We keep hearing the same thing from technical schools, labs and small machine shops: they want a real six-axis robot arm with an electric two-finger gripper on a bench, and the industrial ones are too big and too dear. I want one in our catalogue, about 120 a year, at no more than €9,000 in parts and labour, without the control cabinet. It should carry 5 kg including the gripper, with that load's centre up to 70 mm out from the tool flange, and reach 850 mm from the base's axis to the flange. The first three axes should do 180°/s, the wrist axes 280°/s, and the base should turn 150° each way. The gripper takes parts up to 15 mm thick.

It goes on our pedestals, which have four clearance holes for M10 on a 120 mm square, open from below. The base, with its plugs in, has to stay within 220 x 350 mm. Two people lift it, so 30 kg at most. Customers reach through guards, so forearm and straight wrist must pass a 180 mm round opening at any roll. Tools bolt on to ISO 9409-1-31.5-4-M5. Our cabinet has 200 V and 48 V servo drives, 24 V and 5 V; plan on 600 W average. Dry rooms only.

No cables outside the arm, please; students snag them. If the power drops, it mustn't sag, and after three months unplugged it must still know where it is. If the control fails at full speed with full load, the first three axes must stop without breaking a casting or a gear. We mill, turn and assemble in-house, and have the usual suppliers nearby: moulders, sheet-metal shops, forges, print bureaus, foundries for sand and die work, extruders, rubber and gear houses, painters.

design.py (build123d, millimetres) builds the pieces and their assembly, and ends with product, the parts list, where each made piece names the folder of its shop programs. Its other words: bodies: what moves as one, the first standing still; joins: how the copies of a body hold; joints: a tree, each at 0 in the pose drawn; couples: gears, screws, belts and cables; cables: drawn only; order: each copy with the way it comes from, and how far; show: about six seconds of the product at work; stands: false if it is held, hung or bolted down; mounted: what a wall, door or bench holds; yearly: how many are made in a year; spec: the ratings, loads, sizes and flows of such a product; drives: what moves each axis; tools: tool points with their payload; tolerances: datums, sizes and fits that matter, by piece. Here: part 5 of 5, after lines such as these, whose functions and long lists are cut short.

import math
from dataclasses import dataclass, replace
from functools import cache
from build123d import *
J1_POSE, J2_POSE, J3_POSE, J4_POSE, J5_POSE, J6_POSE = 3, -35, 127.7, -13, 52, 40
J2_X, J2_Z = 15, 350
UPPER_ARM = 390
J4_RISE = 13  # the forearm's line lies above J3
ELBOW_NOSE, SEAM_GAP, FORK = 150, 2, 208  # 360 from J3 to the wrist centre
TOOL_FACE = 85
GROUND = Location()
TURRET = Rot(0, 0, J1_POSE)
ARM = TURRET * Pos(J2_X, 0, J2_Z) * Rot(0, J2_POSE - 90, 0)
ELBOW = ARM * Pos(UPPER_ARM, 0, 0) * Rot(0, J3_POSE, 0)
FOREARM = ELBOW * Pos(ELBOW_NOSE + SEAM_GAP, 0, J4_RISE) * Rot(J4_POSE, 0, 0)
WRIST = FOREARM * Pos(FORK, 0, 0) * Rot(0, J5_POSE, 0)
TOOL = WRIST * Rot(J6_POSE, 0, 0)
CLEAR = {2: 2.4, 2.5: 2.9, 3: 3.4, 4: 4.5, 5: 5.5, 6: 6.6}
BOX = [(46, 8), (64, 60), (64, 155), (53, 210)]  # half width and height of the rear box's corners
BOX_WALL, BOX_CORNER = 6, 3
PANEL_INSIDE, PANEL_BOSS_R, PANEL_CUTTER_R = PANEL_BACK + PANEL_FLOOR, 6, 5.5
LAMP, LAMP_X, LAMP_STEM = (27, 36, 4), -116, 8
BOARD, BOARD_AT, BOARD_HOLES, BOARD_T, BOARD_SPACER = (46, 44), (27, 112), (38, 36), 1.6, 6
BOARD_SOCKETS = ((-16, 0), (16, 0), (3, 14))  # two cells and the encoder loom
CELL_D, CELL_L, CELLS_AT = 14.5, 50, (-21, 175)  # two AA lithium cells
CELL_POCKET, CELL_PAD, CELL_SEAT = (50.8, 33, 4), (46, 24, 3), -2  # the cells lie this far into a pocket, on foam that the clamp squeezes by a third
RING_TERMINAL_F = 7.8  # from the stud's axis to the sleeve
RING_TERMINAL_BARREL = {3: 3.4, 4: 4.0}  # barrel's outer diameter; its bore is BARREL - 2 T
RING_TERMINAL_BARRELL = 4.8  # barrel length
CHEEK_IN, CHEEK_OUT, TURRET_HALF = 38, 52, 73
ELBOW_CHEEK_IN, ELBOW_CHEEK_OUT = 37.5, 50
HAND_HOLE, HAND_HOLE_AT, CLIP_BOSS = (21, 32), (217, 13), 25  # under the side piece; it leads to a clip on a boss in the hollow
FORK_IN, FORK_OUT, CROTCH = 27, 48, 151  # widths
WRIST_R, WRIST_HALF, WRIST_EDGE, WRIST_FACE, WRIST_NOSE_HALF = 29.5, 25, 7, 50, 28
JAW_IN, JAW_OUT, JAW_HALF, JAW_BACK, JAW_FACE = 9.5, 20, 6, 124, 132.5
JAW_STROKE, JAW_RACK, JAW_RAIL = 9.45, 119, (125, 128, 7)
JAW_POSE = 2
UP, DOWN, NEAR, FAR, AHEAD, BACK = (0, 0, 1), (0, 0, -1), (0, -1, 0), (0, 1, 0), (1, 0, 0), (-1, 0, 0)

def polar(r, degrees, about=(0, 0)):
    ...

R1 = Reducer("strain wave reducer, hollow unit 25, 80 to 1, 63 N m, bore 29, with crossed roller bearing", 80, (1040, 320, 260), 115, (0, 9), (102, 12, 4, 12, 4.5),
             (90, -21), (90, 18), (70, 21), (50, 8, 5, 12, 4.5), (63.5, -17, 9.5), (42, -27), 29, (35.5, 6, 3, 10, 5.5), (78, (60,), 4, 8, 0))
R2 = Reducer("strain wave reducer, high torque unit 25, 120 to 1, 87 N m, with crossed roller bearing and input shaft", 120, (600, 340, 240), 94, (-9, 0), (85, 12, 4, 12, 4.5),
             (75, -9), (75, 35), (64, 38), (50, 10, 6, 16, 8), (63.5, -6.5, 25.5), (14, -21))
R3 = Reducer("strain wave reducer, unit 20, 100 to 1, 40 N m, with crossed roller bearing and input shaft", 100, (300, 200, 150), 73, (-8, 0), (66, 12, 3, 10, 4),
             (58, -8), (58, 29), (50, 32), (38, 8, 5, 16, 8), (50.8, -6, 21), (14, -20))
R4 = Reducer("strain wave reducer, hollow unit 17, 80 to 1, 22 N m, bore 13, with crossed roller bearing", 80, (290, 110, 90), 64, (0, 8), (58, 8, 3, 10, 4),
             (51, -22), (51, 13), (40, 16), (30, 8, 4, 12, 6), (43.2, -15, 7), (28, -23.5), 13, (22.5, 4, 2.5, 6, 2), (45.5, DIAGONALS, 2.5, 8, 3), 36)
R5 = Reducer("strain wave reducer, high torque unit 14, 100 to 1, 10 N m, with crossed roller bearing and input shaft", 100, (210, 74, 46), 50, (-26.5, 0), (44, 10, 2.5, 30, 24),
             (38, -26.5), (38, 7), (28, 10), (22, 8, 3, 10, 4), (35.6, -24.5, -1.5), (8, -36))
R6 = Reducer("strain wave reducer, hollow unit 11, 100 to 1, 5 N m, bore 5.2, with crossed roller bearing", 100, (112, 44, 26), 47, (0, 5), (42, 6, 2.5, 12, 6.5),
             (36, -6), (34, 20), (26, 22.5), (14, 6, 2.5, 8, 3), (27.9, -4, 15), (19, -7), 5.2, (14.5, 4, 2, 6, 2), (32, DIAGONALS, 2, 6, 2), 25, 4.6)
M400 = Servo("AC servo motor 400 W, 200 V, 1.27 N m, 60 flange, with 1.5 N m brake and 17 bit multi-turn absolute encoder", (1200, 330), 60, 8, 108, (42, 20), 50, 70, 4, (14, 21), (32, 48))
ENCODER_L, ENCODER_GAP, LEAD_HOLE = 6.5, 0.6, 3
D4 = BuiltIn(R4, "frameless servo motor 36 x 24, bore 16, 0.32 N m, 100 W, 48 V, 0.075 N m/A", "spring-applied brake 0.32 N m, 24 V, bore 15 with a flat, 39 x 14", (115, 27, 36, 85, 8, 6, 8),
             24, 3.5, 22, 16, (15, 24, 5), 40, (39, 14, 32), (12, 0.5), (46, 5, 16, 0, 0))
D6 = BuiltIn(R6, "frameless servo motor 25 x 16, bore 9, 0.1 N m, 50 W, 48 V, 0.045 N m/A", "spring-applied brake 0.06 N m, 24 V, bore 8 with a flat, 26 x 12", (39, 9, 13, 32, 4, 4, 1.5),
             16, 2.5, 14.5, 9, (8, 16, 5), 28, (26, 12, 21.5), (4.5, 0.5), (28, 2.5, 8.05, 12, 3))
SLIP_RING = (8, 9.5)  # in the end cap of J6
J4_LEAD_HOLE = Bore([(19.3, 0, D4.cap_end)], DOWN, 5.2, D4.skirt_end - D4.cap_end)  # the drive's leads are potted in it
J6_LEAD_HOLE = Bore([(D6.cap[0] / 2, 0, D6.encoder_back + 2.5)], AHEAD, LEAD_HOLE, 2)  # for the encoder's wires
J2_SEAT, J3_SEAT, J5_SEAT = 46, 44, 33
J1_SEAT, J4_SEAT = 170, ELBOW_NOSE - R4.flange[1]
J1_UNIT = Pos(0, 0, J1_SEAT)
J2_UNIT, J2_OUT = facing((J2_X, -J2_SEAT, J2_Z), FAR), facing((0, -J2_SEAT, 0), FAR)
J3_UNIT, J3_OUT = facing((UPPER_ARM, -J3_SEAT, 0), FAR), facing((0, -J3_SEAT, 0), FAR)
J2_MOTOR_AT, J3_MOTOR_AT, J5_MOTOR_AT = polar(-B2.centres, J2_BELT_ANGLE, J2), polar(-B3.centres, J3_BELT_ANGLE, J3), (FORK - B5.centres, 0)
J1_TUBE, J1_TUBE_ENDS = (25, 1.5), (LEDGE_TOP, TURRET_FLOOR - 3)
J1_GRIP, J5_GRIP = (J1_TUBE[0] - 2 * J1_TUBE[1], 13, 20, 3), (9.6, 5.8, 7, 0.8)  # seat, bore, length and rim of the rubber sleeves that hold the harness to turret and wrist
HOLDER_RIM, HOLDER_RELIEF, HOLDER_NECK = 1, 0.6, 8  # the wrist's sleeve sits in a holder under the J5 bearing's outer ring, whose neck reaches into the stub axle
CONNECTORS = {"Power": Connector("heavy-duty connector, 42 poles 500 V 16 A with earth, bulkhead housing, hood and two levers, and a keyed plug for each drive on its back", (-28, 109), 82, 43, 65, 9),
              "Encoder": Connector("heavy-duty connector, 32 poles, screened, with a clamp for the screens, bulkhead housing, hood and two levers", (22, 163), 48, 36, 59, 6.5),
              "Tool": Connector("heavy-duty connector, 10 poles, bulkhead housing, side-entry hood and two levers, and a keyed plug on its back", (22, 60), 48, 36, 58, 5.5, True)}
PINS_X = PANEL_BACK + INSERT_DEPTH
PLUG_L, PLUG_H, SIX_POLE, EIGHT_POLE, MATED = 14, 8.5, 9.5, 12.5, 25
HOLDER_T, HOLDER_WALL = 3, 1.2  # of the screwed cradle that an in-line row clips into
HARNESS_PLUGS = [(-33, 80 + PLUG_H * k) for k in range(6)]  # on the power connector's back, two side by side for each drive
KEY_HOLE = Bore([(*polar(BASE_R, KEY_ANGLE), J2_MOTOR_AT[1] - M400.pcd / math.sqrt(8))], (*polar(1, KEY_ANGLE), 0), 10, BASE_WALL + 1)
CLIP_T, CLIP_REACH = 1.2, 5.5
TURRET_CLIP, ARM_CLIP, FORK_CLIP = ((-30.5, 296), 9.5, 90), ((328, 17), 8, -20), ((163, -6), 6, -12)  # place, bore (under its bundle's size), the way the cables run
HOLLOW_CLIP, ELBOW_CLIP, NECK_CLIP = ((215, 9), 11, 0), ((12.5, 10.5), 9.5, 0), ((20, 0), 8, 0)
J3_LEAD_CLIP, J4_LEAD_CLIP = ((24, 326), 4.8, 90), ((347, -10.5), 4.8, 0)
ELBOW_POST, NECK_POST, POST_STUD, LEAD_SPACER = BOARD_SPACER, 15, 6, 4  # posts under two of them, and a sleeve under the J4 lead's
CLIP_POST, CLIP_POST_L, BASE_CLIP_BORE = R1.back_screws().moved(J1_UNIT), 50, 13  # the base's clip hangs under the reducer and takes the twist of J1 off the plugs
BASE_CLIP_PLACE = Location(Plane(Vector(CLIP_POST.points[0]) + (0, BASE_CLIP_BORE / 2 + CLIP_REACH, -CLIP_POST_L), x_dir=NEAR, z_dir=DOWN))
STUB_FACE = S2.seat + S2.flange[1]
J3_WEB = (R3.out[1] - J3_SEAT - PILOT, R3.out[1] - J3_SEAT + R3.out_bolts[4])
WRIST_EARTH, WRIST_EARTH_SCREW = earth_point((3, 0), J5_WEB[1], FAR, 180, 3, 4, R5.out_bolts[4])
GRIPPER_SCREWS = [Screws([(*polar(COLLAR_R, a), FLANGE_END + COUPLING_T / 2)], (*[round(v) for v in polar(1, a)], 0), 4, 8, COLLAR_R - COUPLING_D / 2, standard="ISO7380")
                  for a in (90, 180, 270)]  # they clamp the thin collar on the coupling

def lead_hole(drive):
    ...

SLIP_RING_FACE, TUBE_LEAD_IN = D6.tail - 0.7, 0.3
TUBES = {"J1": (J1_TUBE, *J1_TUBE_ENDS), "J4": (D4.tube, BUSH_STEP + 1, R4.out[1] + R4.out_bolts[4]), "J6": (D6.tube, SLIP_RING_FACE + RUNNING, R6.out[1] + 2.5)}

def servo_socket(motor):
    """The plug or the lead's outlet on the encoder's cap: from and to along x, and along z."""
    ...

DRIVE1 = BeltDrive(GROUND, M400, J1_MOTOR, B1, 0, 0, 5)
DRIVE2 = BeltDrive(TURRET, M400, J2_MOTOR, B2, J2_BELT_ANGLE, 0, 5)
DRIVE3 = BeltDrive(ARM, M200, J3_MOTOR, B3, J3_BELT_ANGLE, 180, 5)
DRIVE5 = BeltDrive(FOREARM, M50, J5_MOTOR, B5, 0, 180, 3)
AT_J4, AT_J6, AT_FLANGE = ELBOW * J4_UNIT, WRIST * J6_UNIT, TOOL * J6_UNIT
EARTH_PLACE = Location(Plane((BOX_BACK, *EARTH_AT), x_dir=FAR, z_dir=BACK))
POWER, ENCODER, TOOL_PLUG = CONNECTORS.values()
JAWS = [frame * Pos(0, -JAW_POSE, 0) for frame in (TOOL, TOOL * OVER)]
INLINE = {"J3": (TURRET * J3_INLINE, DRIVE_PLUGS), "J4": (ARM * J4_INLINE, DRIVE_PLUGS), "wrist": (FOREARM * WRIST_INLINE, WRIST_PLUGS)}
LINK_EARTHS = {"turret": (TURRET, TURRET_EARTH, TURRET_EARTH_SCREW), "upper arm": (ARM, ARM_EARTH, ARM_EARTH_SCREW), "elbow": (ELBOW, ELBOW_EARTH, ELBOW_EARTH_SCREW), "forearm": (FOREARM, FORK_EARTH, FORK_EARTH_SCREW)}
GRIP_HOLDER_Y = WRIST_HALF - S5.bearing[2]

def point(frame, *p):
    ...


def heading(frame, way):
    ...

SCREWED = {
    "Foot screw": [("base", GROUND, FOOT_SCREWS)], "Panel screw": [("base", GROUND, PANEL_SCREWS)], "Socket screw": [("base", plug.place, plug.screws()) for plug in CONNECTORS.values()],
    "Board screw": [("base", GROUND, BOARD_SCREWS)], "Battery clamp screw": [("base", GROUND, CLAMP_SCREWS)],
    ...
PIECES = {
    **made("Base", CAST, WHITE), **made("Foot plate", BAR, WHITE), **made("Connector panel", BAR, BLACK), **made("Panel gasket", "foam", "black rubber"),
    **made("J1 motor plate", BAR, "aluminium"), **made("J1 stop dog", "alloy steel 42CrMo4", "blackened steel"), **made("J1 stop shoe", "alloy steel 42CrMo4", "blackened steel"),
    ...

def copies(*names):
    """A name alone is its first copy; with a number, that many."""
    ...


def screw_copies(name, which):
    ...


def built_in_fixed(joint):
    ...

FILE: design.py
BODIES = {
    "base": copies("Base"),
    "turret": copies("J1 reducer output", "Turret drum", "J1 cable tube", "J1 cable grip", "J1 cable bush", "J1 stop dog", "Drive cheek", "Support cheek", ("Cheek dowel", 4), "Deck plate", "J2 back buffer", "J2 front buffer",
                     "Pointer wedge", "Shoulder cover", "Far shoulder cover", ("Cover insert", 2), "Turret cable clip", "J2 motor", "J2 belt", "J2 reducer housing", "J2 bearing inner ring", "J2 stub axle"),
    "upper arm": copies("J2 reducer output", "J2 lip seal", "J2 bearing outer ring", "Upper arm", "Side piece", ("Side piece dowel", 2), ("Elbow gasket", 2), "Elbow cover", "Far elbow cover",
                        "Hollow cable clip", "Arm cable clip", "Lead clip spacer", "J3 back buffer", "J3 front buffer", "J3 cable bush", "J3 motor", "J3 belt", "J3 reducer housing", "J3 bearing inner ring", "J3 stub axle"),
    "elbow": copies("J3 reducer output", "J3 lip seal", "J3 bearing outer ring", "Elbow housing", "Elbow ring", "J4 tube bush", "Elbow clip post", "Elbow cable clip") + built_in_fixed("J4"),
    "forearm": copies("J4 reducer output", "Forearm fork", "J4 cable tube", ("Forearm shell", 2), ("Wrist gasket", 2), ("Wrist cover", 2), "Fork cable clip", "J5 motor", "J5 belt", "J5 reducer housing", "J5 bearing inner ring", "J5 stub axle",
                      "J5 cable bush", "Fork plug", "Wrist connector", "Wrist connector holder", "J4 cable bush", "Neck clip post", "Neck cable clip"),
    "wrist": copies("J5 reducer output", "J5 bearing outer ring", "Wrist body", "Black ring", "J6 slip ring", "J5 grip holder", "J5 cable grip", "Wrist earth terminal") + built_in_fixed("J6"),
    "flange": copies("J6 reducer output", "Tool flange", "J6 cable tube", "J6 slip ring rotor", "Flange socket", "Flange pin", "Gripper coupling", "Gripper"),
    "jaw": ["Gripper jaw-1", "Finger-1", "Finger pad-1"], "other jaw": ["Gripper jaw-2", "Finger-2", "Finger pad-2"],
    "J1 input": copies("J1 wave generator", "J1 hollow pulley"), "J1 rotor": copies("J1 motor rotor", "J1 motor pulley", "J1 set screw"),
    **{f"{joint} input": [f"{joint} wave generator-1", f"{joint} reducer pulley-1", f"{joint} set screw-2"] for joint in ("J2", "J3", "J5")},
    **{f"{joint} rotor": copies(f"{joint} motor rotor", f"{joint} motor pulley", f"{joint} set screw") for joint in ("J2", "J3", "J5")},
    **{f"{joint} rotor": copies(*[f"{joint} {name}" for name in ("wave generator", "rotor shaft", "rotor", "bearing inner ring", "brake disc", "encoder ring")], (f"{joint} rotor spacer", 2)) for joint in ("J4", "J6")}}
for screw_name, screw_sets in SCREWED.items():
    for number, (owner, _, _) in enumerate(screw_sets):
        BODIES[owner] += screw_copies(screw_name, number)
DRIVEN = {"J1": ("turret", "Turret drum"), "J2": ("upper arm", "Upper arm"), "J3": ("elbow", "Elbow housing"), "J4": ("forearm", "Forearm fork"), "J5": ("wrist", "Wrist body"), "J6": ("flange", "Tool flange")}
for axis, (owner, _) in DRIVEN.items():
    BODIES[owner] += copies((f"{axis} output pin", 2))
for number, owner in enumerate(("turret", "upper arm"), 1):
    BODIES[owner] += [f"{name}-{number}" for name in ("Motor connector", "Motor connector holder", "Lead cable clip")]
for number, owner in enumerate(LINK_EARTHS, 1):
    BODIES[owner].append(f"Link earth terminal-{number}")

# Glue is retaining compound on bearings, rotors, stators and tubes, sealant under the lamp and at the far end of J1's buffers, rubber cement in the fingers' pockets, and the cell pad's film.
# A support bearing's inner ring floats on its axle, and a rotor bearing's outer ring in its can.
JOINS = [["J1 lip seal-1", "Base-1", "press"], ["J2 lip seal-1", "Upper arm-1", "press"], ["J3 lip seal-1", "Elbow ring-1", "press"], ["Status lamp-1", "Connector panel-1", "glue"],
         ["Fork plug-1", "Forearm fork-1", "press"], ["J5 cable bush-1", "J5 stub axle-1", "glue"],
         ["J1 cable tube-1", "Turret drum-1", "glue"], ["J4 cable tube-1", "Forearm fork-1", "glue"], ["Cell pad-1", "Connector panel-1", "glue"],
         *[["J6 cable tube-1", piece, "glue"] for piece in copies("J6 reducer output", "J6 slip ring rotor", "Flange socket")], ["J6 slip ring-1", "J6 end cap-1", "glue"], ["J4 tube bush-1", "J4 end cap-1", "press"],
         ["J1 cable grip-1", "J1 cable tube-1", "press"], ["J1 cable bush-1", "J1 cable tube-1", "glue"], ["Base plug-1", "Base-1", "press"],
         ["J1 stop shoe-1", "Base-1", "rests"], *[[f"J1 stop buffer-{k}", "Base-1", "glue"] for k in (1, 2)],
         *[[f"Finger pad-{k}", f"Finger-{k}", "glue"] for k in (1, 2)],
         ["J3 cable bush-1", "J3 stub axle-1", "glue"], ["J4 cable bush-1", "J4 cable tube-1", "glue"], ["J5 grip holder-1", "Wrist body-1", "glue"], ["J5 cable grip-1", "J5 grip holder-1", "press"],
         *[[f"{axis} output pin-{k}", f"{piece}-1", "press"] for axis, (_, link) in DRIVEN.items() for k in (1, 2) for piece in (link, f"{axis} reducer output")],
         *[[f"Foot dowel-{k}", "Foot plate-1", "press"] for k in (1, 2)], *[[f"Side piece dowel-{k}", "Upper arm-1", "press"] for k in (1, 2)],
         *[[f"Cheek dowel-{k}", "Drive cheek-1" if k < 3 else "Support cheek-1", "press"] for k in (1, 2, 3, 4)],
         *[[f"Cover insert-{k}", "Shoulder cover-1", "press"] for k in (1, 2)],
         *[[f"{joint} bearing outer ring-1", f"{link}-1", "glue"] for joint, link in (("J2", "Upper arm"), ("J3", "Elbow housing"), ("J5", "Wrist body"))],
         *[[f"{joint} {piece}-1", f"{joint} {seat}-1", "glue"] for joint in ("J4", "J6")
           for seat, pieces in (("motor can", ("stator",)), ("rotor shaft", ("bearing inner ring", "rotor", "brake disc", "encoder ring"))) for piece in pieces],
         *[[spacer, f"{joint} rotor shaft-1", "glue"] for joint in ("J4", "J6") for spacer in copies((f"{joint} rotor spacer", 2))]]

# ================================================================ motion
# Name, the link that carries it, the link that it turns, frame, axis, range from zero, pose, reducer, rated and peak torque, speed.
# J1, J2 and J3 meet their buffers 1 to 2 degrees beyond these limits, which leaves room for the scatter of the cast faces that land on them. The controller also keeps the tool off the base and the table,
# and J2 under 125 degrees while J1 is beyond 150 either way, where the upper arm would meet the encoder's hood.
AXES = [("J1", "base", "turret", TURRET, UP, (-170, 170), J1_POSE, R1, 63, 137, 220), ("J2", "turret", "upper arm", ARM, FAR, (-100, 130), J2_POSE, R2, 87, 217, 200),
        ("J3", "upper arm", "elbow", ELBOW, FAR, (-110, 145), J3_POSE, R3, 40, 82, 250), ("J4", "elbow", "forearm", FOREARM, AHEAD, (-170, 170), J4_POSE, R4, 18, 43, 320),
        ("J5", "forearm", "wrist", WRIST, FAR, (-120, 120), J5_POSE, R5, 10, 30, 320), ("J6", "wrist", "flange", TOOL, AHEAD, (-360, 360), J6_POSE, R6, 5, 11, 450)]
BELTED = {"J1": DRIVE1, "J2": DRIVE2, "J3": DRIVE3, "J5": DRIVE5}
JOINTS, COUPLES, DRIVES = [], [], []
for axis, carrier, link, link_frame, axis_way, limits, pose, reducer, rated, peak, speed in AXES:
    line = {"type": "hinge", "on": carrier, "at": point(link_frame), "axis": heading(link_frame, axis_way)}
    fast = f"{axis} input" if axis in BELTED else f"{axis} rotor"
    JOINTS += [{**line, "name": axis, "moves": link, "range": [round(limit - pose, 1) for limit in limits]}, {**line, "name": fast, "moves": fast}]
    COUPLES.append({"follows": fast, "drive": axis, "ratio": -reducer.ratio, "between": copies(f"{axis} wave generator", f"{axis} reducer output"), "unit": True})
    if axis in BELTED:
        JOINTS.append({**line, "name": f"{axis} rotor", "moves": f"{axis} rotor", "at": point(BELTED[axis].driver)})
        wheels = copies(f"{axis} motor pulley", "J1 hollow pulley" if axis == "J1" else f"{axis} reducer pulley")
        COUPLES.append({"follows": f"{axis} rotor", "drive": fast, "between": wheels, "belt": f"{axis} belt-1"})
    motor_parts = copies(f"{axis} motor", f"{axis} motor rotor") if axis in BELTED else copies(f"{axis} stator", f"{axis} rotor")
    DRIVES.append({"joint": axis, "by": motor_parts, "rated": rated, "peak": peak, "speed": speed, "brake": True})
JOINTS += [{"name": name, "type": "slide", "on": "flange", "moves": jaw, "at": point(frame, JAW_BACK, JAW_IN, 0), "axis": heading(frame, NEAR), "range": [-JAW_POSE, round(JAW_STROKE - JAW_POSE, 2)]}
           for name, jaw, frame in zip(("grip", "other jaw"), ("jaw", "other jaw"), JAWS)]
COUPLES.append({"follows": "other jaw", "drive": "grip", "ratio": 1, "between": ["Gripper jaw-2", "Gripper jaw-1"], "unit": True})
DRIVES.append({"joint": "grip", "by": ["Gripper-1", "Gripper jaw-1"], "rated": 140, "peak": 140, "speed": 40, "brake": True})


# ================================================================ order of assembly
def put(names, frame=GROUND, way=None, travel=0):
    step = {"put": [name if name[0] == "@" or name.rsplit("-")[-1].isdigit() else f"{name}-1" for name in ([names] if isinstance(names, str) else names)]}
    return {**step, "from": heading(frame, way), "travel": travel} if way else step


def drive_in(name, which=0, travel=None):
    _, frame, group = SCREWED[name][which]
    return put(screw_copies(name, which), frame, group.way, travel or group.length + group.sunk + 5)


def aside(name, *steps):
    return {"group": name, "steps": list(steps)}


def unit(joint):
    return [f"{joint} reducer housing", f"{joint} reducer output", f"{joint} wave generator"]


def bearing(joint):
    return [f"{joint} bearing outer ring", f"{joint} bearing inner ring"]


def servo(joint):
    return [f"{joint} motor", f"{joint} motor rotor"]


def pulley_steps(joint, k):
    name, place = ("motor pulley", BELTED[joint].driver) if k == 1 else ("reducer pulley", BELTED[joint].driven)
    return [put(f"{joint} {name}", place, UP, 25), put(f"{joint} set screw-{k}", place, FAR, 25)]


def belt_step(joint):
    return {"put": [f"{joint} belt-1"], "in_place": "wound"}


def output_steps(joint, travel):
    """The pins are driven home before the screws are tightened."""
    _, frame, group = SCREWED[f"{joint} output screw"][0]
    return [drive_in(f"{joint} output screw", travel=travel), put(copies((f"{joint} output pin", 2)), frame, group.way, travel)]


def side_joint_steps(joint, frame, *inside):
    """The reducer goes in through the drive cheek; its output is screwed through the other one, which then takes what lies inside, the bearing and the axle."""
    return [put(unit(joint), frame, NEAR, 70), drive_in(f"{joint} flange screw"), *output_steps(joint, 90), *inside,
            put(bearing(joint), frame, FAR, 35), put(f"{joint} stub axle", frame, FAR, 35), drive_in(f"{joint} stub screw"), *pulley_steps(joint, 2), belt_step(joint)]


def screwed_on(piece, name, which=0, travel=25):
    """A piece comes in the way its screws do."""
    _, frame, group = SCREWED[name][which]
    return [put(piece, frame, group.way, travel), drive_in(name, which, travel)]


def built_in_steps(joint, frame, cap, *last):
    return [aside(f"{joint} can", put(f"{joint} motor can"), put(f"{joint} wave washer", frame, UP, 60), put(bearing(joint), frame, UP, 60), put([f"{joint} stator", f"{joint} stator windings"], frame, UP, 50)),
            aside(f"{joint} drive", put(unit(joint)), put(f"{joint} rotor shaft", frame, DOWN, 10), drive_in(f"{joint} shaft screw", travel=70), put(f"{joint} rotor", frame, DOWN, 70),
                  put(f"@{joint} can", frame, DOWN, 80), drive_in(f"{joint} can screw", travel=55), put(f"{joint} rotor spacer-1", frame, DOWN, 30), put([f"{joint} brake", f"{joint} brake disc"], frame, DOWN, 30),
                  put(f"{joint} rotor spacer-2", frame, DOWN, 15), put([f"{joint} encoder", f"{joint} encoder ring"], frame, DOWN, 15), put(cap, frame, DOWN, 15), drive_in(f"{joint} brake screw"), *last),
            put(f"@{joint} drive", frame, UP, 110)]


# The harness is threaded through each joint before its stub axle, shell or flange closes it, and its plugs' housings are then clipped on; the order lists no cables
# A belt is changed behind its cover, and so is the J5 motor; the J3 motor comes off with the side piece, after its reducer.
# The panel draws back on the harness's slack and is unplugged; the J1 motor then slides out, and its belt passes over the plugs.
# The J2 motor's lower screws are reached through the base's plugged hole; it lifts out once the support cheek is off, which takes the deck plate with it.
# The J4 tube is pushed in through the fork until its bush's flange seats, and its compound sets with the far end in the end cap's bush.
# The J6 drive's wires lie flat along its can as it goes in, and are drawn out through the open seat of the J5 bearing; their braid and the grip then go over them.
# The hoods belong to the cabinet's cables, and go on with their sockets here
ORDER = [
    put("Base"), put(unit("J1"), GROUND, UP, 100), drive_in("J1 flange screw", travel=80),
    put("J1 stop shoe", GROUND, UP, 80), put(copies(("J1 stop buffer", 2)), GROUND, UP, 80), put("J1 lip seal", GROUND, UP, 45),
    put("J1 hollow pulley", GROUND, DOWN, 150), drive_in("J1 pulley screw", travel=150),
    aside("J1 drive", put(servo("J1")), put("J1 motor plate", GROUND, UP, 30), drive_in("J1 motor screw"), *pulley_steps("J1", 1)),
    put("@J1 drive", GROUND, BACK, 140), drive_in("J1 plate screw", travel=140), belt_step("J1"),
    put("Clip post", GROUND, DOWN, 160), put("Base cable clip", GROUND, DOWN, 110), drive_in("Base clip screw", travel=110),
    aside("foot", put("Foot plate"), put(copies(("Foot dowel", 2)), GROUND, UP, 15)), put("@foot", GROUND, DOWN, 30), drive_in("Foot screw"),
    aside("drum", put("Turret drum"), put("J1 cable tube", TURRET, DOWN, 20), put("J1 cable bush", TURRET, DOWN, 20), put("J1 cable grip", TURRET, UP, 110),
          put("J1 stop dog", TURRET, DOWN, 20), drive_in("J1 dog screw"), put("Pointer wedge", TURRET, AHEAD, 15), drive_in("Wedge screw")),
    put("@drum", TURRET, UP, 120), *output_steps("J1", 100),
    aside("J2 drive", put("Drive cheek"), put(servo("J2"), TURRET, FAR, 40), drive_in("J2 motor screw"), *pulley_steps("J2", 1)),
    put("@J2 drive", TURRET, UP, 90), put(["Cheek dowel-1", "Cheek dowel-2"], TURRET, NEAR, 30), drive_in("Cheek screw", 0),
    *screwed_on("J2 back buffer", "J2 buffer screw", 0, 35), *screwed_on("J2 front buffer", "J2 buffer screw", 1, 35),
    aside("cheek", put("Support cheek"), *screwed_on("Deck plate", "Deck screw", travel=60)), put("@cheek", TURRET, FAR, 100), put(["Cheek dowel-3", "Cheek dowel-4"], TURRET, FAR, 30), drive_in("Cheek screw", 1),
    aside("arm", put("Upper arm"), put("J2 lip seal", ARM, NEAR, 15), put(copies(("Side piece dowel", 2)), ARM, NEAR, 35),
          *screwed_on("J3 back buffer", "J3 buffer screw", 0), *screwed_on("J3 front buffer", "J3 buffer screw", 1, 45)),
    put("@arm", ARM, AHEAD, 140), *side_joint_steps("J2", ARM), *screwed_on("Hollow cable clip", "Hollow clip screw", travel=70),
    aside("elbow", put("Elbow housing"), put("Elbow ring", ELBOW, NEAR, 20), drive_in("Elbow ring screw"), put("J3 lip seal", ELBOW, NEAR, 15)), put("@elbow", ARM, NEAR, 100),
    aside("J3 drive", put("Side piece"), put(servo("J3"), ARM, FAR, 50), drive_in("J3 motor screw"), *pulley_steps("J3", 1)),
    put("@J3 drive", ARM, NEAR, 120), drive_in("Side piece screw"), drive_in("Side piece long screw"),
    *side_joint_steps("J3", ARM, *screwed_on("Link earth terminal-3", "Link earth screw", 2, 70), put("Elbow clip post", ELBOW, FAR, 70), *screwed_on("Elbow cable clip", "Elbow clip screw", travel=70)),
    put("J3 cable bush", ARM, FAR, 30),
    aside("J4 cap", put("J4 end cap"), put("J4 tube bush", AT_J4, UP, 25)), *built_in_steps("J4", AT_J4, "@J4 cap"), drive_in("J4 flange screw"),
    put("Forearm fork", FOREARM, AHEAD, 20), *output_steps("J4", 250),
    aside("tube", put("J4 cable tube"), put("J4 cable bush", FOREARM, AHEAD, 15)), put("@tube", FOREARM, AHEAD, 360), put("Fork plug", FOREARM, AHEAD, 100),
    put(servo("J5"), FOREARM, FAR, 110), drive_in("J5 motor screw"), *pulley_steps("J5", 1), put("Wrist body", FOREARM, AHEAD, 70),
    *side_joint_steps("J5", FOREARM, *screwed_on("Wrist earth terminal", "Wrist earth screw", travel=80),
                      *built_in_steps("J6", AT_J6, "J6 end cap", put(["J6 slip ring", "J6 slip ring rotor"], AT_J6, DOWN, 20), put("J6 cable tube", AT_J6, UP, 100), put("Flange socket", AT_J6, UP, 10)),
                      put("Black ring", WRIST, AHEAD, 25), drive_in("J6 flange screw"), put("J5 grip holder", WRIST, FAR, 40), put("J5 cable grip", WRIST, FAR, 40)),
    put("J5 cable bush", FOREARM, FAR, 35),
    put("Tool flange", TOOL, AHEAD, 30), *output_steps("J6", 25),
    put("Lead clip spacer", ARM, FAR, 20),
    *[step for k, (joint, frame) in enumerate((("J3", TURRET), ("J4", ARM))) for step in (
        *screwed_on(f"Motor connector holder-{k + 1}", "Holder screw", k), put(f"Motor connector-{k + 1}", frame, FAR, 20),
        *screwed_on(f"Lead cable clip-{k + 1}", f"{joint} lead clip screw"), *screwed_on(f"Link earth terminal-{k + 1}", "Link earth screw", k))],
    *screwed_on("Link earth terminal-4", "Link earth screw", 3, 70), put("Neck clip post", FOREARM, NEAR, 70), *screwed_on("Neck cable clip", "Neck clip screw", travel=60),
    *screwed_on("Wrist connector holder", "Holder screw", 2, 70), put("Wrist connector", FOREARM, NEAR, 70),
    put("Turret cable clip", TURRET, FAR, 20), drive_in("Turret clip screw"), put("Arm cable clip", ARM, FAR, 20), drive_in("Arm clip screw"), put("Fork cable clip", FOREARM, FAR, 20), drive_in("Fork clip screw"),
    aside("panel", put("Connector panel"), put("Status lamp", GROUND, UP, 15),
          *[step for k, name in enumerate(CONNECTORS) for step in (put(copies(f"{name} socket", f"{name} socket seal", f"{name} hood", (f"{name} lever", 2)), GROUND, BACK, 80), drive_in("Socket screw", k))],
          *[put(plug, GROUND, AHEAD, 30) for plug in copies(("Harness plug", len(HARNESS_PLUGS)), "Tool plug")],
          put(copies(("Board spacer", 4)), GROUND, AHEAD, 35), put("Backup board", GROUND, AHEAD, 30), drive_in("Board screw", travel=30),
          put("Cell pad", GROUND, AHEAD, 30), put("Backup cell-1", GROUND, AHEAD, 30), put("Backup cell-2", GROUND, AHEAD, 30), put("Battery clamp", GROUND, AHEAD, 30), drive_in("Battery clamp screw", travel=35)),
    put(["Earth terminal", "Earth terminal sleeve"], GROUND, BACK, 10), drive_in("Earth screw"), put("Panel gasket", GROUND, BACK, 10), put("@panel", GROUND, BACK, 30), drive_in("Panel screw"),
    aside("cover", put("Shoulder cover"), put(copies(("Cover insert", 2)), TURRET, FAR, 12)), put("@cover", TURRET, NEAR, 30), drive_in("Shoulder cover screw", travel=130),
    put("Far shoulder cover", TURRET, FAR, 30), drive_in("Far cover screw"), put("Base plug", GROUND, KEY_HOLE.way, 15),
    *[step for k, (cover, way) in enumerate((("Elbow cover", NEAR), ("Far elbow cover", FAR))) for step in (
        put(f"Elbow gasket-{k + 1}", ARM, way, 25), put(cover, ARM, way, 25), drive_in("Elbow cover screw", k),
        put(f"Forearm shell-{k + 1}", FOREARM, way, 30), drive_in("Shell screw", k), put(f"Wrist gasket-{k + 1}", FOREARM, way, 20), put(f"Wrist cover-{k + 1}", FOREARM, way, 20), drive_in("Wrist cover screw", k))],
    put("Flange pin", TOOL, AHEAD, 15), put("Gripper coupling", TOOL, AHEAD, 25), drive_in("Coupling screw"), put(["Gripper", "Gripper jaw-1", "Gripper jaw-2"], TOOL, AHEAD, 30),
    *[drive_in("Gripper screw", k) for k in range(len(GRIPPER_SCREWS))],
    put(["Finger-1", "Finger-2"], TOOL, AHEAD, 15), drive_in("Finger screw", 0), drive_in("Finger screw", 1), put(["Finger pad-1", "Finger pad-2"], TOOL, AHEAD, 40)]

# ================================================================ cables
# Rails, all from the cabinet, whose stop button removes torque from the drives and drops the brakes through a contactor:
#   320 V DC link: drives 1, 2, 3 and 5, by the power connector (16 A). J1 to J3 draw 2.8 A, 8.4 at peak, on 0.6 mm2; J5 1.1 A, 3.5 at peak, on 0.25 mm2
#   48 V: drives 4 and 6, by the power connector. J4 draws 4.3 A, 10 at peak, on 0.6 mm2; J6 1.7 A, 3.8 at peak, on 0.25 mm2. At top speed they induce 34 and 35 V
#   24 V, 2 A: one output a brake, on a pair in its motor's sleeve
#   5 V, 0.6 A, and RS-485: the six encoders, by the encoder connector, the encoder loom and three pairs in a screen of their own in each motor's sleeve.
#     That screen has a pole in every eight-pole plug, and is clamped to the encoder connector's housing
#   3.6 V, 0.2 mA: two lithium cells, through the fuses and diodes of the backup board and the encoder loom, keep the encoders' turn counts while the cabinet is off
#   24 V, 0.7 A, and RS-485: gripper and status lamp, by the tool connector, two thin pairs, the J6 slip ring and the flange's socket, and the lamp's leads
#   Earth: the power connector's earth contacts to its housing and the panel, by 1.5 mm2 to a screw of its own in the base, and by 0.75 mm2 along the whole harness (0.05 ohm to the wrist),
#     with a crimped branch of 1.5 mm2 to a screw in each casting up to the fork; it ends in the wrist body's terminal. Two ways of the slip ring bond the gripper and the flange, which see 24 V only.
#     Each motor also has an earth wire of its phases' size, and a screen round its phases, which shares that wire's pole
# Each drive has a braided sleeve of loose, fine-stranded ETFE wires in their two served screens (phases and earth 1.4 or 1.05 across, the others 0.7), which bear twisting.
# A screwed clip or a rubber grip holds it on both sides of each joint, so that no plug or terminal is pulled: base clip and J1 grip; turret or lead clip and hollow clip;
# arm or lead clip and elbow clip; elbow clip and neck clip; fork clip and J5 grip. It is clamped at mid-travel, with slack.
# A sleeve is drawn as one strand; its encoder pairs go over into the loom behind the power connector
CABLE_D = {"J1": 5.5, "J2": 5.5, "J3": 5.5, "J3 lead": 5.5, "J4": 5, "J4 lead": 5, "J5": 4.5, "J6": 4.5, "gripper supply": 1.6, "gripper signal": 1.6, "earth": 1.6}
PAIRS = ("gripper supply", "gripper signal")
THIN = (*PAIRS, "earth")
BEND = 3.05  # radius, in diameters
# Each cable's place across the harness, stretch by stretch
THREE, TWO = ((-2.6, 0), (1.6, -2.3), (1.6, 2.3), (3.7, 0), (-1.4, 3.3), (-1.4, -3.3)), ((0, -2.3), (0, 2.3), (2.1, 0), (-2.1, 0), (-3.1, -1.3))
LAYS = {stretch: dict(zip((*sleeves, *THIN), places)) for stretch, sleeves, places in (
    ("base", ("J2", "J3", "J4", "J5", "J6"), ((3.1, 2.8), (3.1, -2.8), (-4.4, 0), (-1.8, -4.2), (-1.8, 4.2), (-0.5, -0.8), (-0.5, 0.8), (-4.8, -3.4))),
    ("turret", ("J4", "J5", "J6"), THREE),
    ("hollow", ("J3 lead", "J4", "J5", "J6"), ((3.2, 0), (-3.4, 0), (-0.2, -3.6), (-0.2, 3.6), (-0.2, 0), (-3.3, 3.4), (-3.3, -3.4))),
    ("cheek", ("J5", "J6"), TWO), ("elbow", ("J4 lead", "J5", "J6"), THREE), ("neck", ("J5", "J6"), TWO),
    ("wrist", ("J6",), ((0.8, 0), (-2.2, -0.8), (-2.2, 0.8), (-1.3, -2.2))))}
FRAMES = {"base": GROUND, "turret": TURRET, "upper arm": ARM, "elbow": ELBOW, "forearm": FOREARM, "wrist": WRIST, "flange": TOOL}
CELLS_X, PLUGS_X = PANEL_INSIDE + CELL_SEAT + CELL_D / 2, PINS_X + PLUG_L
WRIST_POLES = {"J5": -1.5 * PLUG_H, "J6": 1.5 * PLUG_H, "gripper supply": -1, "gripper signal": 1, "earth": 3}  # across the wrist's row of plugs


def through_clip(clip, face, before, after, way=FAR):
    (x, z), bore, angle = clip
    return [(u, face + way[1] * (CLIP_T + bore / 2), v) for u, v in (polar(lead, angle, (x, z)) for lead in (-before, after))]


def corners(body, *points, frame=None):
    return [(body, ((frame or FRAMES[body]) * Pos(p)).position) for p in points]


def at_connector(body, joint, stations, y):
    place, (_, height) = INLINE[joint]
    return corners(body, *[(x, y, HOLDER_T + height / 2) for x in stations], frame=place)


def into(body, joint, lead, y=0):
    """A harness cable's last two corners, square into an in-line connector."""
    return at_connector(body, joint, (-lead, 0), y)


def out_of(body, joint, lead, y=0):
    """A flying lead's first two corners."""
    return at_connector(body, joint, (MATED, MATED + lead), y)


def into_terminal(body, place, lead, m=4):
    """An earth wire's last two corners, square into its terminal's barrel."""
    mouth = RING_TERMINAL_F + RING_TERMINAL_BARRELL - 0.8
    return corners(body, *[(mouth + x, 0, RING_TERMINAL_BARREL[m] / 2) for x in (lead, 0)], frame=FRAMES[body] * place)


# The bundles from corner to corner, in stretches by their lay. Both halves of the harness start in the J1 grip.
IN_GRIP, IN_J5_GRIP = J1_TUBE_ENDS[1] - J1_GRIP[2], GRIP_HOLDER_Y + HOLDER_NECK - J5_GRIP[2]
_, CLIP_Y, CLIP_Z = point(BASE_CLIP_PLACE, 0, 0, CLIP_T + BASE_CLIP_BORE / 2)
# Down J1's axis to twist, up to the clip, and in a slack loop round the front of the base to the panel
BASE_HARNESS = {"base": corners("turret", (0, 0, IN_GRIP)) + corners("base", (0, 0, 42), (-7, CLIP_Y, 42), (-7, CLIP_Y, CLIP_Z), (42, CLIP_Y, CLIP_Z), (60, 0, 58), (30, -50, 48), (-22, -45, 62), (-48, -43, 76))}

ARM_HARNESS = {
    "base": corners("turret", (0, 0, IN_GRIP)),
    "turret": corners("turret", (-2.5, -0.5, 208), (3.5, 48.5, 208), (-30.1, 48.5, 217), (-30.1, 48.5, 246), *through_clip(TURRET_CLIP, CHEEK_OUT, 20, 20), (TURRET_CLIP[0][0], 63, J2_Z + 4), (J2_X - 1, 63, J2_Z + 4)),
    "hollow": corners("upper arm", (0, 15, 0), (100, 15, 12), *through_clip(HOLLOW_CLIP, CLIP_BOSS, 20, 12, NEAR)),
    "cheek": corners("upper arm", (254, 35.5, 28), (276, 42, 35.3), (297, 55, 35.3), *through_clip(ARM_CLIP, ELBOW_CHEEK_OUT, 11, 11), (372, 57, 40), (UPPER_ARM - 2, 57, 4)),
    "elbow": corners("elbow", *through_clip(ELBOW_CLIP, J3_WEB[1] + ELBOW_POST, 24, 7)),
    "neck": corners("elbow", (38, 0, J4_RISE)) + corners("forearm", (NECK_CLIP[0][0] + 12, 0, 0))}
# The J6 drive's lead, the slip ring's and the earth wire: past the J5 motor, through the clip, once round J5 under the cover, and into the grip
WRIST_LEAD = {"wrist": out_of("forearm", "wrist", 6, WRIST_POLES["J6"]) + corners("forearm", (100, 11, 13), (100, 55, 12), *through_clip(FORK_CLIP, FORK_OUT, 10, 10),
                                                                                  (FORK + 20, 53, -19), (FORK + 20, 57, 19), (172, 62, 21), (166, 65, -16), (FORK, 65, 0)) + corners("wrist", (0, IN_J5_GRIP, 0))}


def strand(name, bundle, frame=TURRET, axes=(AHEAD, FAR)):
    """One cable's corners along a bundle, for as long as it runs in it; each has the radius that keeps the bundle's cables concentric."""
    trunk = [(LAYS[stretch], body, at) for stretch, run in bundle.items() for body, at in run]
    ways = [(b[2] - a[2]).normalized() for a, b in zip(trunk, trunk[1:])]
    across_bundle, result = [Vector(heading(frame, way)) for way in axes], []
    for (lay, body, at), come, go in zip(trunk, [ways[0], *ways], [*ways, ways[-1]]):
        mitre, bend = come + go, go - come * go.dot(come)
        on_mitre = [v - come * (v.dot(mitre) / come.dot(mitre)) for v in across_bundle]
        inward = {key: (across_bundle[0] * u + across_bundle[1] * v).dot(bend) / max(bend.length, 0.001) for key, (u, v) in lay.items()}
        across_bundle = [v - go * v.dot(go) for v in on_mitre]
        if name in lay:
            result.append((body, at + on_mitre[0] * lay[name][0] + on_mitre[1] * lay[name][1], max(BEND * CABLE_D[key] + inward[key] for key in lay) - inward[name]))
    return result


def cable(d, path, finish="black rubber"):
    """Straight runs between the corners, and an arc in each."""
    def station(body, at, way):
        return [body, [round(v, 2) for v in at], [round(v, 4) for v in way]]
    ways = [(b[1] - a[1]).normalized() for a, b in zip(path, path[1:])]
    through = [station(*path[0][:2], ways[0])]
    for (body, at, *radius), come, go in zip(path[1:], ways, ways[1:]):
        reach = max(max([BEND * d, *radius]) * math.tan(math.radians(come.get_angle(go)) / 2), d / 4)
        through += [station(body, at - come * reach, come), station(body, at + go * reach, go)]
    return {"d": d, "finish": finish, "through": through + [station(*path[-1][:2], ways[-1])]}


def from_plug(name, lead=8):
    """A drive's sleeve, out of its plug on the power connector."""
    y, z = HARNESS_PLUGS[("J1", "J3", "J2", "J5", "J6", "J4").index(name)]
    return corners("base", (PLUGS_X, y, z), (PLUGS_X + lead, y, z))


def to_grip(name):
    return strand(name, BASE_HARNESS)[::-1]


def up_the_arm(name):
    return to_grip(name) + strand(name, ARM_HARNESS)[1:]


def wrist_lead(name):
    """The thin wires join the J6 sleeve behind the plugs."""
    run = strand(name, WRIST_LEAD, FOREARM, (FAR, UP))
    return out_of("forearm", "wrist", 3, WRIST_POLES[name]) + run[2:] if name in THIN else run


def plug_face(body, drive, lead):
    """A cable's last two corners, square into a servo's plug or outlet."""
    (_, x), z = servo_socket(drive.motor)
    return corners(body, *[(x + out, 0, sum(z) / 2) for out in (lead, 0)], frame=drive.case)


def drive_leads(body, frame, drive, d, *ends):
    """The stator's three phases and the brake's pair, along the can and on through these corners (radius, z) to their sleeve."""
    hole, r, brake = lead_hole(drive).points[0][2], (drive.can_od + d) / 2 + 0.2, drive.brake[0] / 2
    phases = [cable(d, corners(body, (r - 0.7, k * (LEAD_HOLE - d) / 2, hole + 0.7), (r, k * d, hole - 2), *[(x, k * d, z) for x, z in ends], frame=frame), "red plastic") for k in (-1, 0, 1)]
    return [*phases, cable(1.2, corners(body, (brake, 2 * d + 0.5, drive.can_end - 2), *[(x, 1.6 * d, z) for x, z in ends], frame=frame), "blue plastic")]


J2_PLUG_X, J2_PLUG_Y = J2_MOTOR_AT[0] + M400.cap[0] / 2 + 3, M400.length - M400.cap[1] - J2_SEAT + 6.5
J4_LEAD_Y, J6_LEAD_X, SLIP_RING_X = J4_LEAD_HOLE.points[0][0], WRIST_FACE + J6_LEAD_HOLE.points[0][2], WRIST_FACE + SLIP_RING_FACE - SLIP_RING[1] + 1.7
BOARD_TOP = PANEL_INSIDE + BOARD_SPACER + BOARD_T
*CELL_SOCKETS, (LOOM_Y, LOOM_Z) = [(BOARD_AT[0] + u, BOARD_AT[1] + v) for u, v in BOARD_SOCKETS]
SLEEVE, EARTH_WIRE = "orange plastic", "#9ab520 plastic"
CABLES = [
    cable(CABLE_D["J1"], from_plug("J1", 10) + corners("base", (-40, -38, 36), (22, -42, 24), (42, 0, 24)) + plug_face("base", DRIVE1, 20), SLEEVE),
    cable(CABLE_D["J2"], from_plug("J2", 10) + to_grip("J2") + corners("turret", (3.1, 2.8, 211), (J2_PLUG_X, J2_PLUG_Y, 203), (J2_PLUG_X, J2_PLUG_Y, J2_MOTOR_AT[1] - 6)), SLEEVE),
    cable(CABLE_D["J3"], from_plug("J3") + to_grip("J3") + corners("turret", (3.1, -2.8, 210), (26.4, 46, 204), (26.4, 49, 254)) + into("turret", "J3", 6), SLEEVE),
    cable(CABLE_D["J4"], from_plug("J4") + up_the_arm("J4") + corners("upper arm", (254, 34, -8), (275, 42, -16), (296, 56, -14)) + into("upper arm", "J4", 6), SLEEVE),
    *[cable(CABLE_D[name], from_plug(name) + up_the_arm(name) + into("forearm", "wrist", 8.4, WRIST_POLES[name]), SLEEVE) for name in ("J5", "J6")],
    *[cable(CABLE_D[name], corners("base", (PLUGS_X, TOOL_PLUG.at[0] + k, TOOL_PLUG.at[1] + k), (-97, TOOL_PLUG.at[0] + k, TOOL_PLUG.at[1] + k), (-97, -43 + k, 68 + k)) + up_the_arm(name) +
            into("forearm", "wrist", 4, WRIST_POLES[name]), "grey plastic") for name, k in zip(PAIRS, (-1, 1))],
    # The flying leads
    cable(CABLE_D["J3"], out_of("turret", "J3", 5) + corners("turret", *through_clip(J3_LEAD_CLIP, STUB_FACE, 7, 21)) + strand("J3 lead", ARM_HARNESS) + plug_face("upper arm", DRIVE3, 8), SLEEVE),
    cable(CABLE_D["J4"], out_of("upper arm", "J4", 0)[:1] + corners("upper arm", through_clip(J4_LEAD_CLIP, ELBOW_CHEEK_OUT + LEAD_SPACER, 0, 10)[1], (UPPER_ARM - 16, 57, -26), (UPPER_ARM + 2, 57, -4)) + strand("J4 lead", ARM_HARNESS) +
          corners("elbow", (38, J4_LEAD_Y, J4_RISE), (J4_SEAT + D4.encoder_back, J4_LEAD_Y, J4_RISE)), SLEEVE),
    cable(CABLE_D["J5"], out_of("forearm", "wrist", 6, WRIST_POLES["J5"]) + plug_face("forearm", DRIVE5, 6), SLEEVE),
    cable(CABLE_D["J6"], wrist_lead("J6"), SLEEVE),
    *[cable(CABLE_D[name], wrist_lead(name)[:-1] + corners("wrist", (-k, 15.3, 1.5), (-11 - k, 13.3, 8 - k), (SLIP_RING_X - k, 12.5, 7), (SLIP_RING_X - k, *polar(SLIP_RING[0] / 2, 25))), "grey plastic") for name, k in zip(PAIRS, (-0.8, 0.8))],
    *[cable(CABLE_D[name], corners("flange", (k, -0.4, TUBES["J6"][1] + 4), (k, -0.4, TUBES["J6"][2]), frame=AT_FLANGE), "grey plastic") for name, k in zip(PAIRS, (-0.8, 0.8))],  # slip ring to flange socket
    *drive_leads("elbow", AT_J4, D4, 1.3, (D4.can_od / 2 + 0.85, D4.skirt_end + 3), (D4.can_od / 2 + 0.2, D4.encoder_back)),
    *drive_leads("wrist", AT_J6, D6, 1, (D6.can_od / 2 + 0.7, 1 - WRIST_FACE), (IN_J5_GRIP, 1 - WRIST_FACE)),
    *[cable(1.2, corners("wrist", (J6_LEAD_X, D6.brake[0] / 2, 0.8 * k), (-0.5, IN_J5_GRIP, 1.2 * k)), "green plastic") for k in (-1, 0, 1)],  # the J6 encoder's pairs
    # Earth: to the base, with slack; along the harness to the wrist, and on through the slip ring; and the branches to the links
    cable(2.5, corners("base", (PINS_X, -18, 100), (-108, -18, 100), (-108, 0, 100), (-108, 0, 24), (-108, -24, 24)) + into_terminal("base", EARTH_PLACE, 16), EARTH_WIRE),
    cable(CABLE_D["earth"], corners("base", (PINS_X, -18, 90), (-110, -18, 90), (-100, -18, 72), (-97, -43, 72)) + up_the_arm("earth") + into("forearm", "wrist", 4, WRIST_POLES["earth"]), EARTH_WIRE),
    cable(CABLE_D["earth"], wrist_lead("earth")[:-1] + corners("wrist", (0, 15.3, -1.8), (-11, 13.2, -7.8), (-18, 10.5, -9.5), (-17, -5, -7.5)) + into_terminal("wrist", WRIST_EARTH, 5, WRIST_EARTH_SCREW.m), EARTH_WIRE),
    cable(1, corners("wrist", (SLIP_RING_X, -SLIP_RING[0] / 2, 0)) + into_terminal("wrist", WRIST_EARTH, 4.5, WRIST_EARTH_SCREW.m), EARTH_WIRE),
    cable(1, corners("flange", (0, 0.9, TUBES["J6"][1] + 4), (0, 0.9, TUBES["J6"][2]), frame=AT_FLANGE), EARTH_WIRE),
    *[cable(2, corners(body, *start) + into_terminal(body, LINK_EARTHS[body][1], lead), EARTH_WIRE) for body, start, lead in (
        ("turret", [(-30, 50, 252), (-28, 56, 268)], 9), ("upper arm", [(297, 54, 34)], 8), ("elbow", [(8, 5, 10)], 8), ("forearm", [(45, 11, 3)], 6))],
    cable(4, corners("base", (PINS_X, 14, 150), (-104, 14, 150), (-104, -18, 138), (PINS_X, -18, 138)), "green plastic"),  # encoder loom, to where the drives' sleeves are broken out
    cable(2.5, corners("base", (BOARD_TOP, LOOM_Y, LOOM_Z), (-102, LOOM_Y, LOOM_Z), (-102, LOOM_Y, 150), (PINS_X, LOOM_Y, 150)), "red plastic"),  # backup board to encoder connector
    *[cable(1.5, corners("base", (CELLS_X, CELLS_AT[0] + CELL_L / 2, z), (CELLS_X, 10, z), (x, 20, z - 8), (x, *socket), (BOARD_TOP, *socket)), "red plastic")
      for z, x, socket in zip((CELLS_AT[1] - CELL_D / 2, CELLS_AT[1] + CELL_D / 2), (-107, -106), CELL_SOCKETS)],  # the cells' leads
    *[cable(1.5, corners("base", (LAMP_X, k, BOX[-1][1] - BOX_WALL - 3), (LAMP_X, k, 195 + k), (-102, 44 + k, 185), (-99, 38 + k, 52), (-108, 28 + k, 52), (PINS_X, 28 + k, 52)), finish)
      for k, finish in ((1, "red plastic"), (-1, "black plastic"))]]  # the lamp's leads


# ================================================================ tolerances
def flange_tolerances(gear, frame, fit, hole, depth, position):
    """A reducer's flange, or its seat: the face is datum A and the pilot B; the screws' holes are cut in the pilot's set-up."""
    screws, r = gear.flange_screws(), gear.front[0] / 2
    pilot = point(frame, r, 0, -3 * screws.way[2])
    holes = [{"at": point(frame, x, y, -depth * screws.way[2]), "d": hole, "position": position} for x, y, _ in screws.points]
    return {"general": "ISO 2768-mK", "datums": [point(frame, r + 1, 0, 0), pilot], "features": [{"at": pilot, "size": fit}, *holes]}


TOLERANCES = {}
for axis, reducer, carrier, unit_place in (("J1", R1, "Base", J1_UNIT), ("J2", R2, "Drive cheek", J2_UNIT), ("J3", R3, "Side piece", J3_UNIT)):
    TOLERANCES[f"{axis} reducer housing"] = flange_tolerances(reducer, GROUND, "h7", CLEAR[reducer.bolts[2]], -2, 0.2)
    TOLERANCES[carrier] = flange_tolerances(reducer, unit_place, "H7", reducer.bolts[2], 2, 0.15)

product = {
    "name": "Six-axis table-top robot arm with gripper",
    "yearly": 120,
    "pieces": PIECES,
    "bodies": BODIES,
    "joins": JOINS,
    "joints": JOINTS,
    "couples": COUPLES,
    "drives": DRIVES,
    # The payload includes the gripper; its centre may lie 70 mm out from the flange, about the middle of the finger pads. On a dry part the nitrile pads hold 112 N (0.8 x 140),
    # against 79 N in a full swing of J1 and 103 N in a brake stop; oily parts of that mass need fingers of their own shape.
    "tools": [{"on": "Tool flange-1", "at": point(TOOL, TOOL_FACE, 0, 0), "payload_kg": 5}],
    "cables": CABLES,
    "order": ORDER,
    "tolerances": TOLERANCES,
    "show": [{"move": {"J1": -50, "J2": 70, "J3": -15, "J4": 13, "J5": -20, "J6": -40, "grip": -JAW_POSE}, "seconds": 1.4}, {"move": {"grip": 7}, "seconds": 0.4},
             {"move": {"J1": 20, "J2": 25, "J3": -50, "J4": 90, "J5": 10, "J6": 90}, "seconds": 1.2},
             {"move": {"J1": 125, "J2": 70, "J3": -15, "J4": 13, "J5": -20, "J6": 140}, "seconds": 1.4}, {"move": {"grip": -JAW_POSE}, "seconds": 0.4},
             {"move": {"J1": 0, "J2": 0, "J3": 0, "J4": 0, "J5": 0, "J6": 0, "grip": 0}, "seconds": 1.4}],
    "stands": False,
    "mounted": ["Foot plate-1"],
    # It is for dry rooms: shoulder covers and forearm shells have no gasket, and J4 to J6 only their reducers' seals.
    "spec": {"grams": 26000, "volts": 200, "watts": 600, "mates": [["Foot plate-1", "holes 120"], ["Tool flange-1", "PCD 31.5"]]},
}
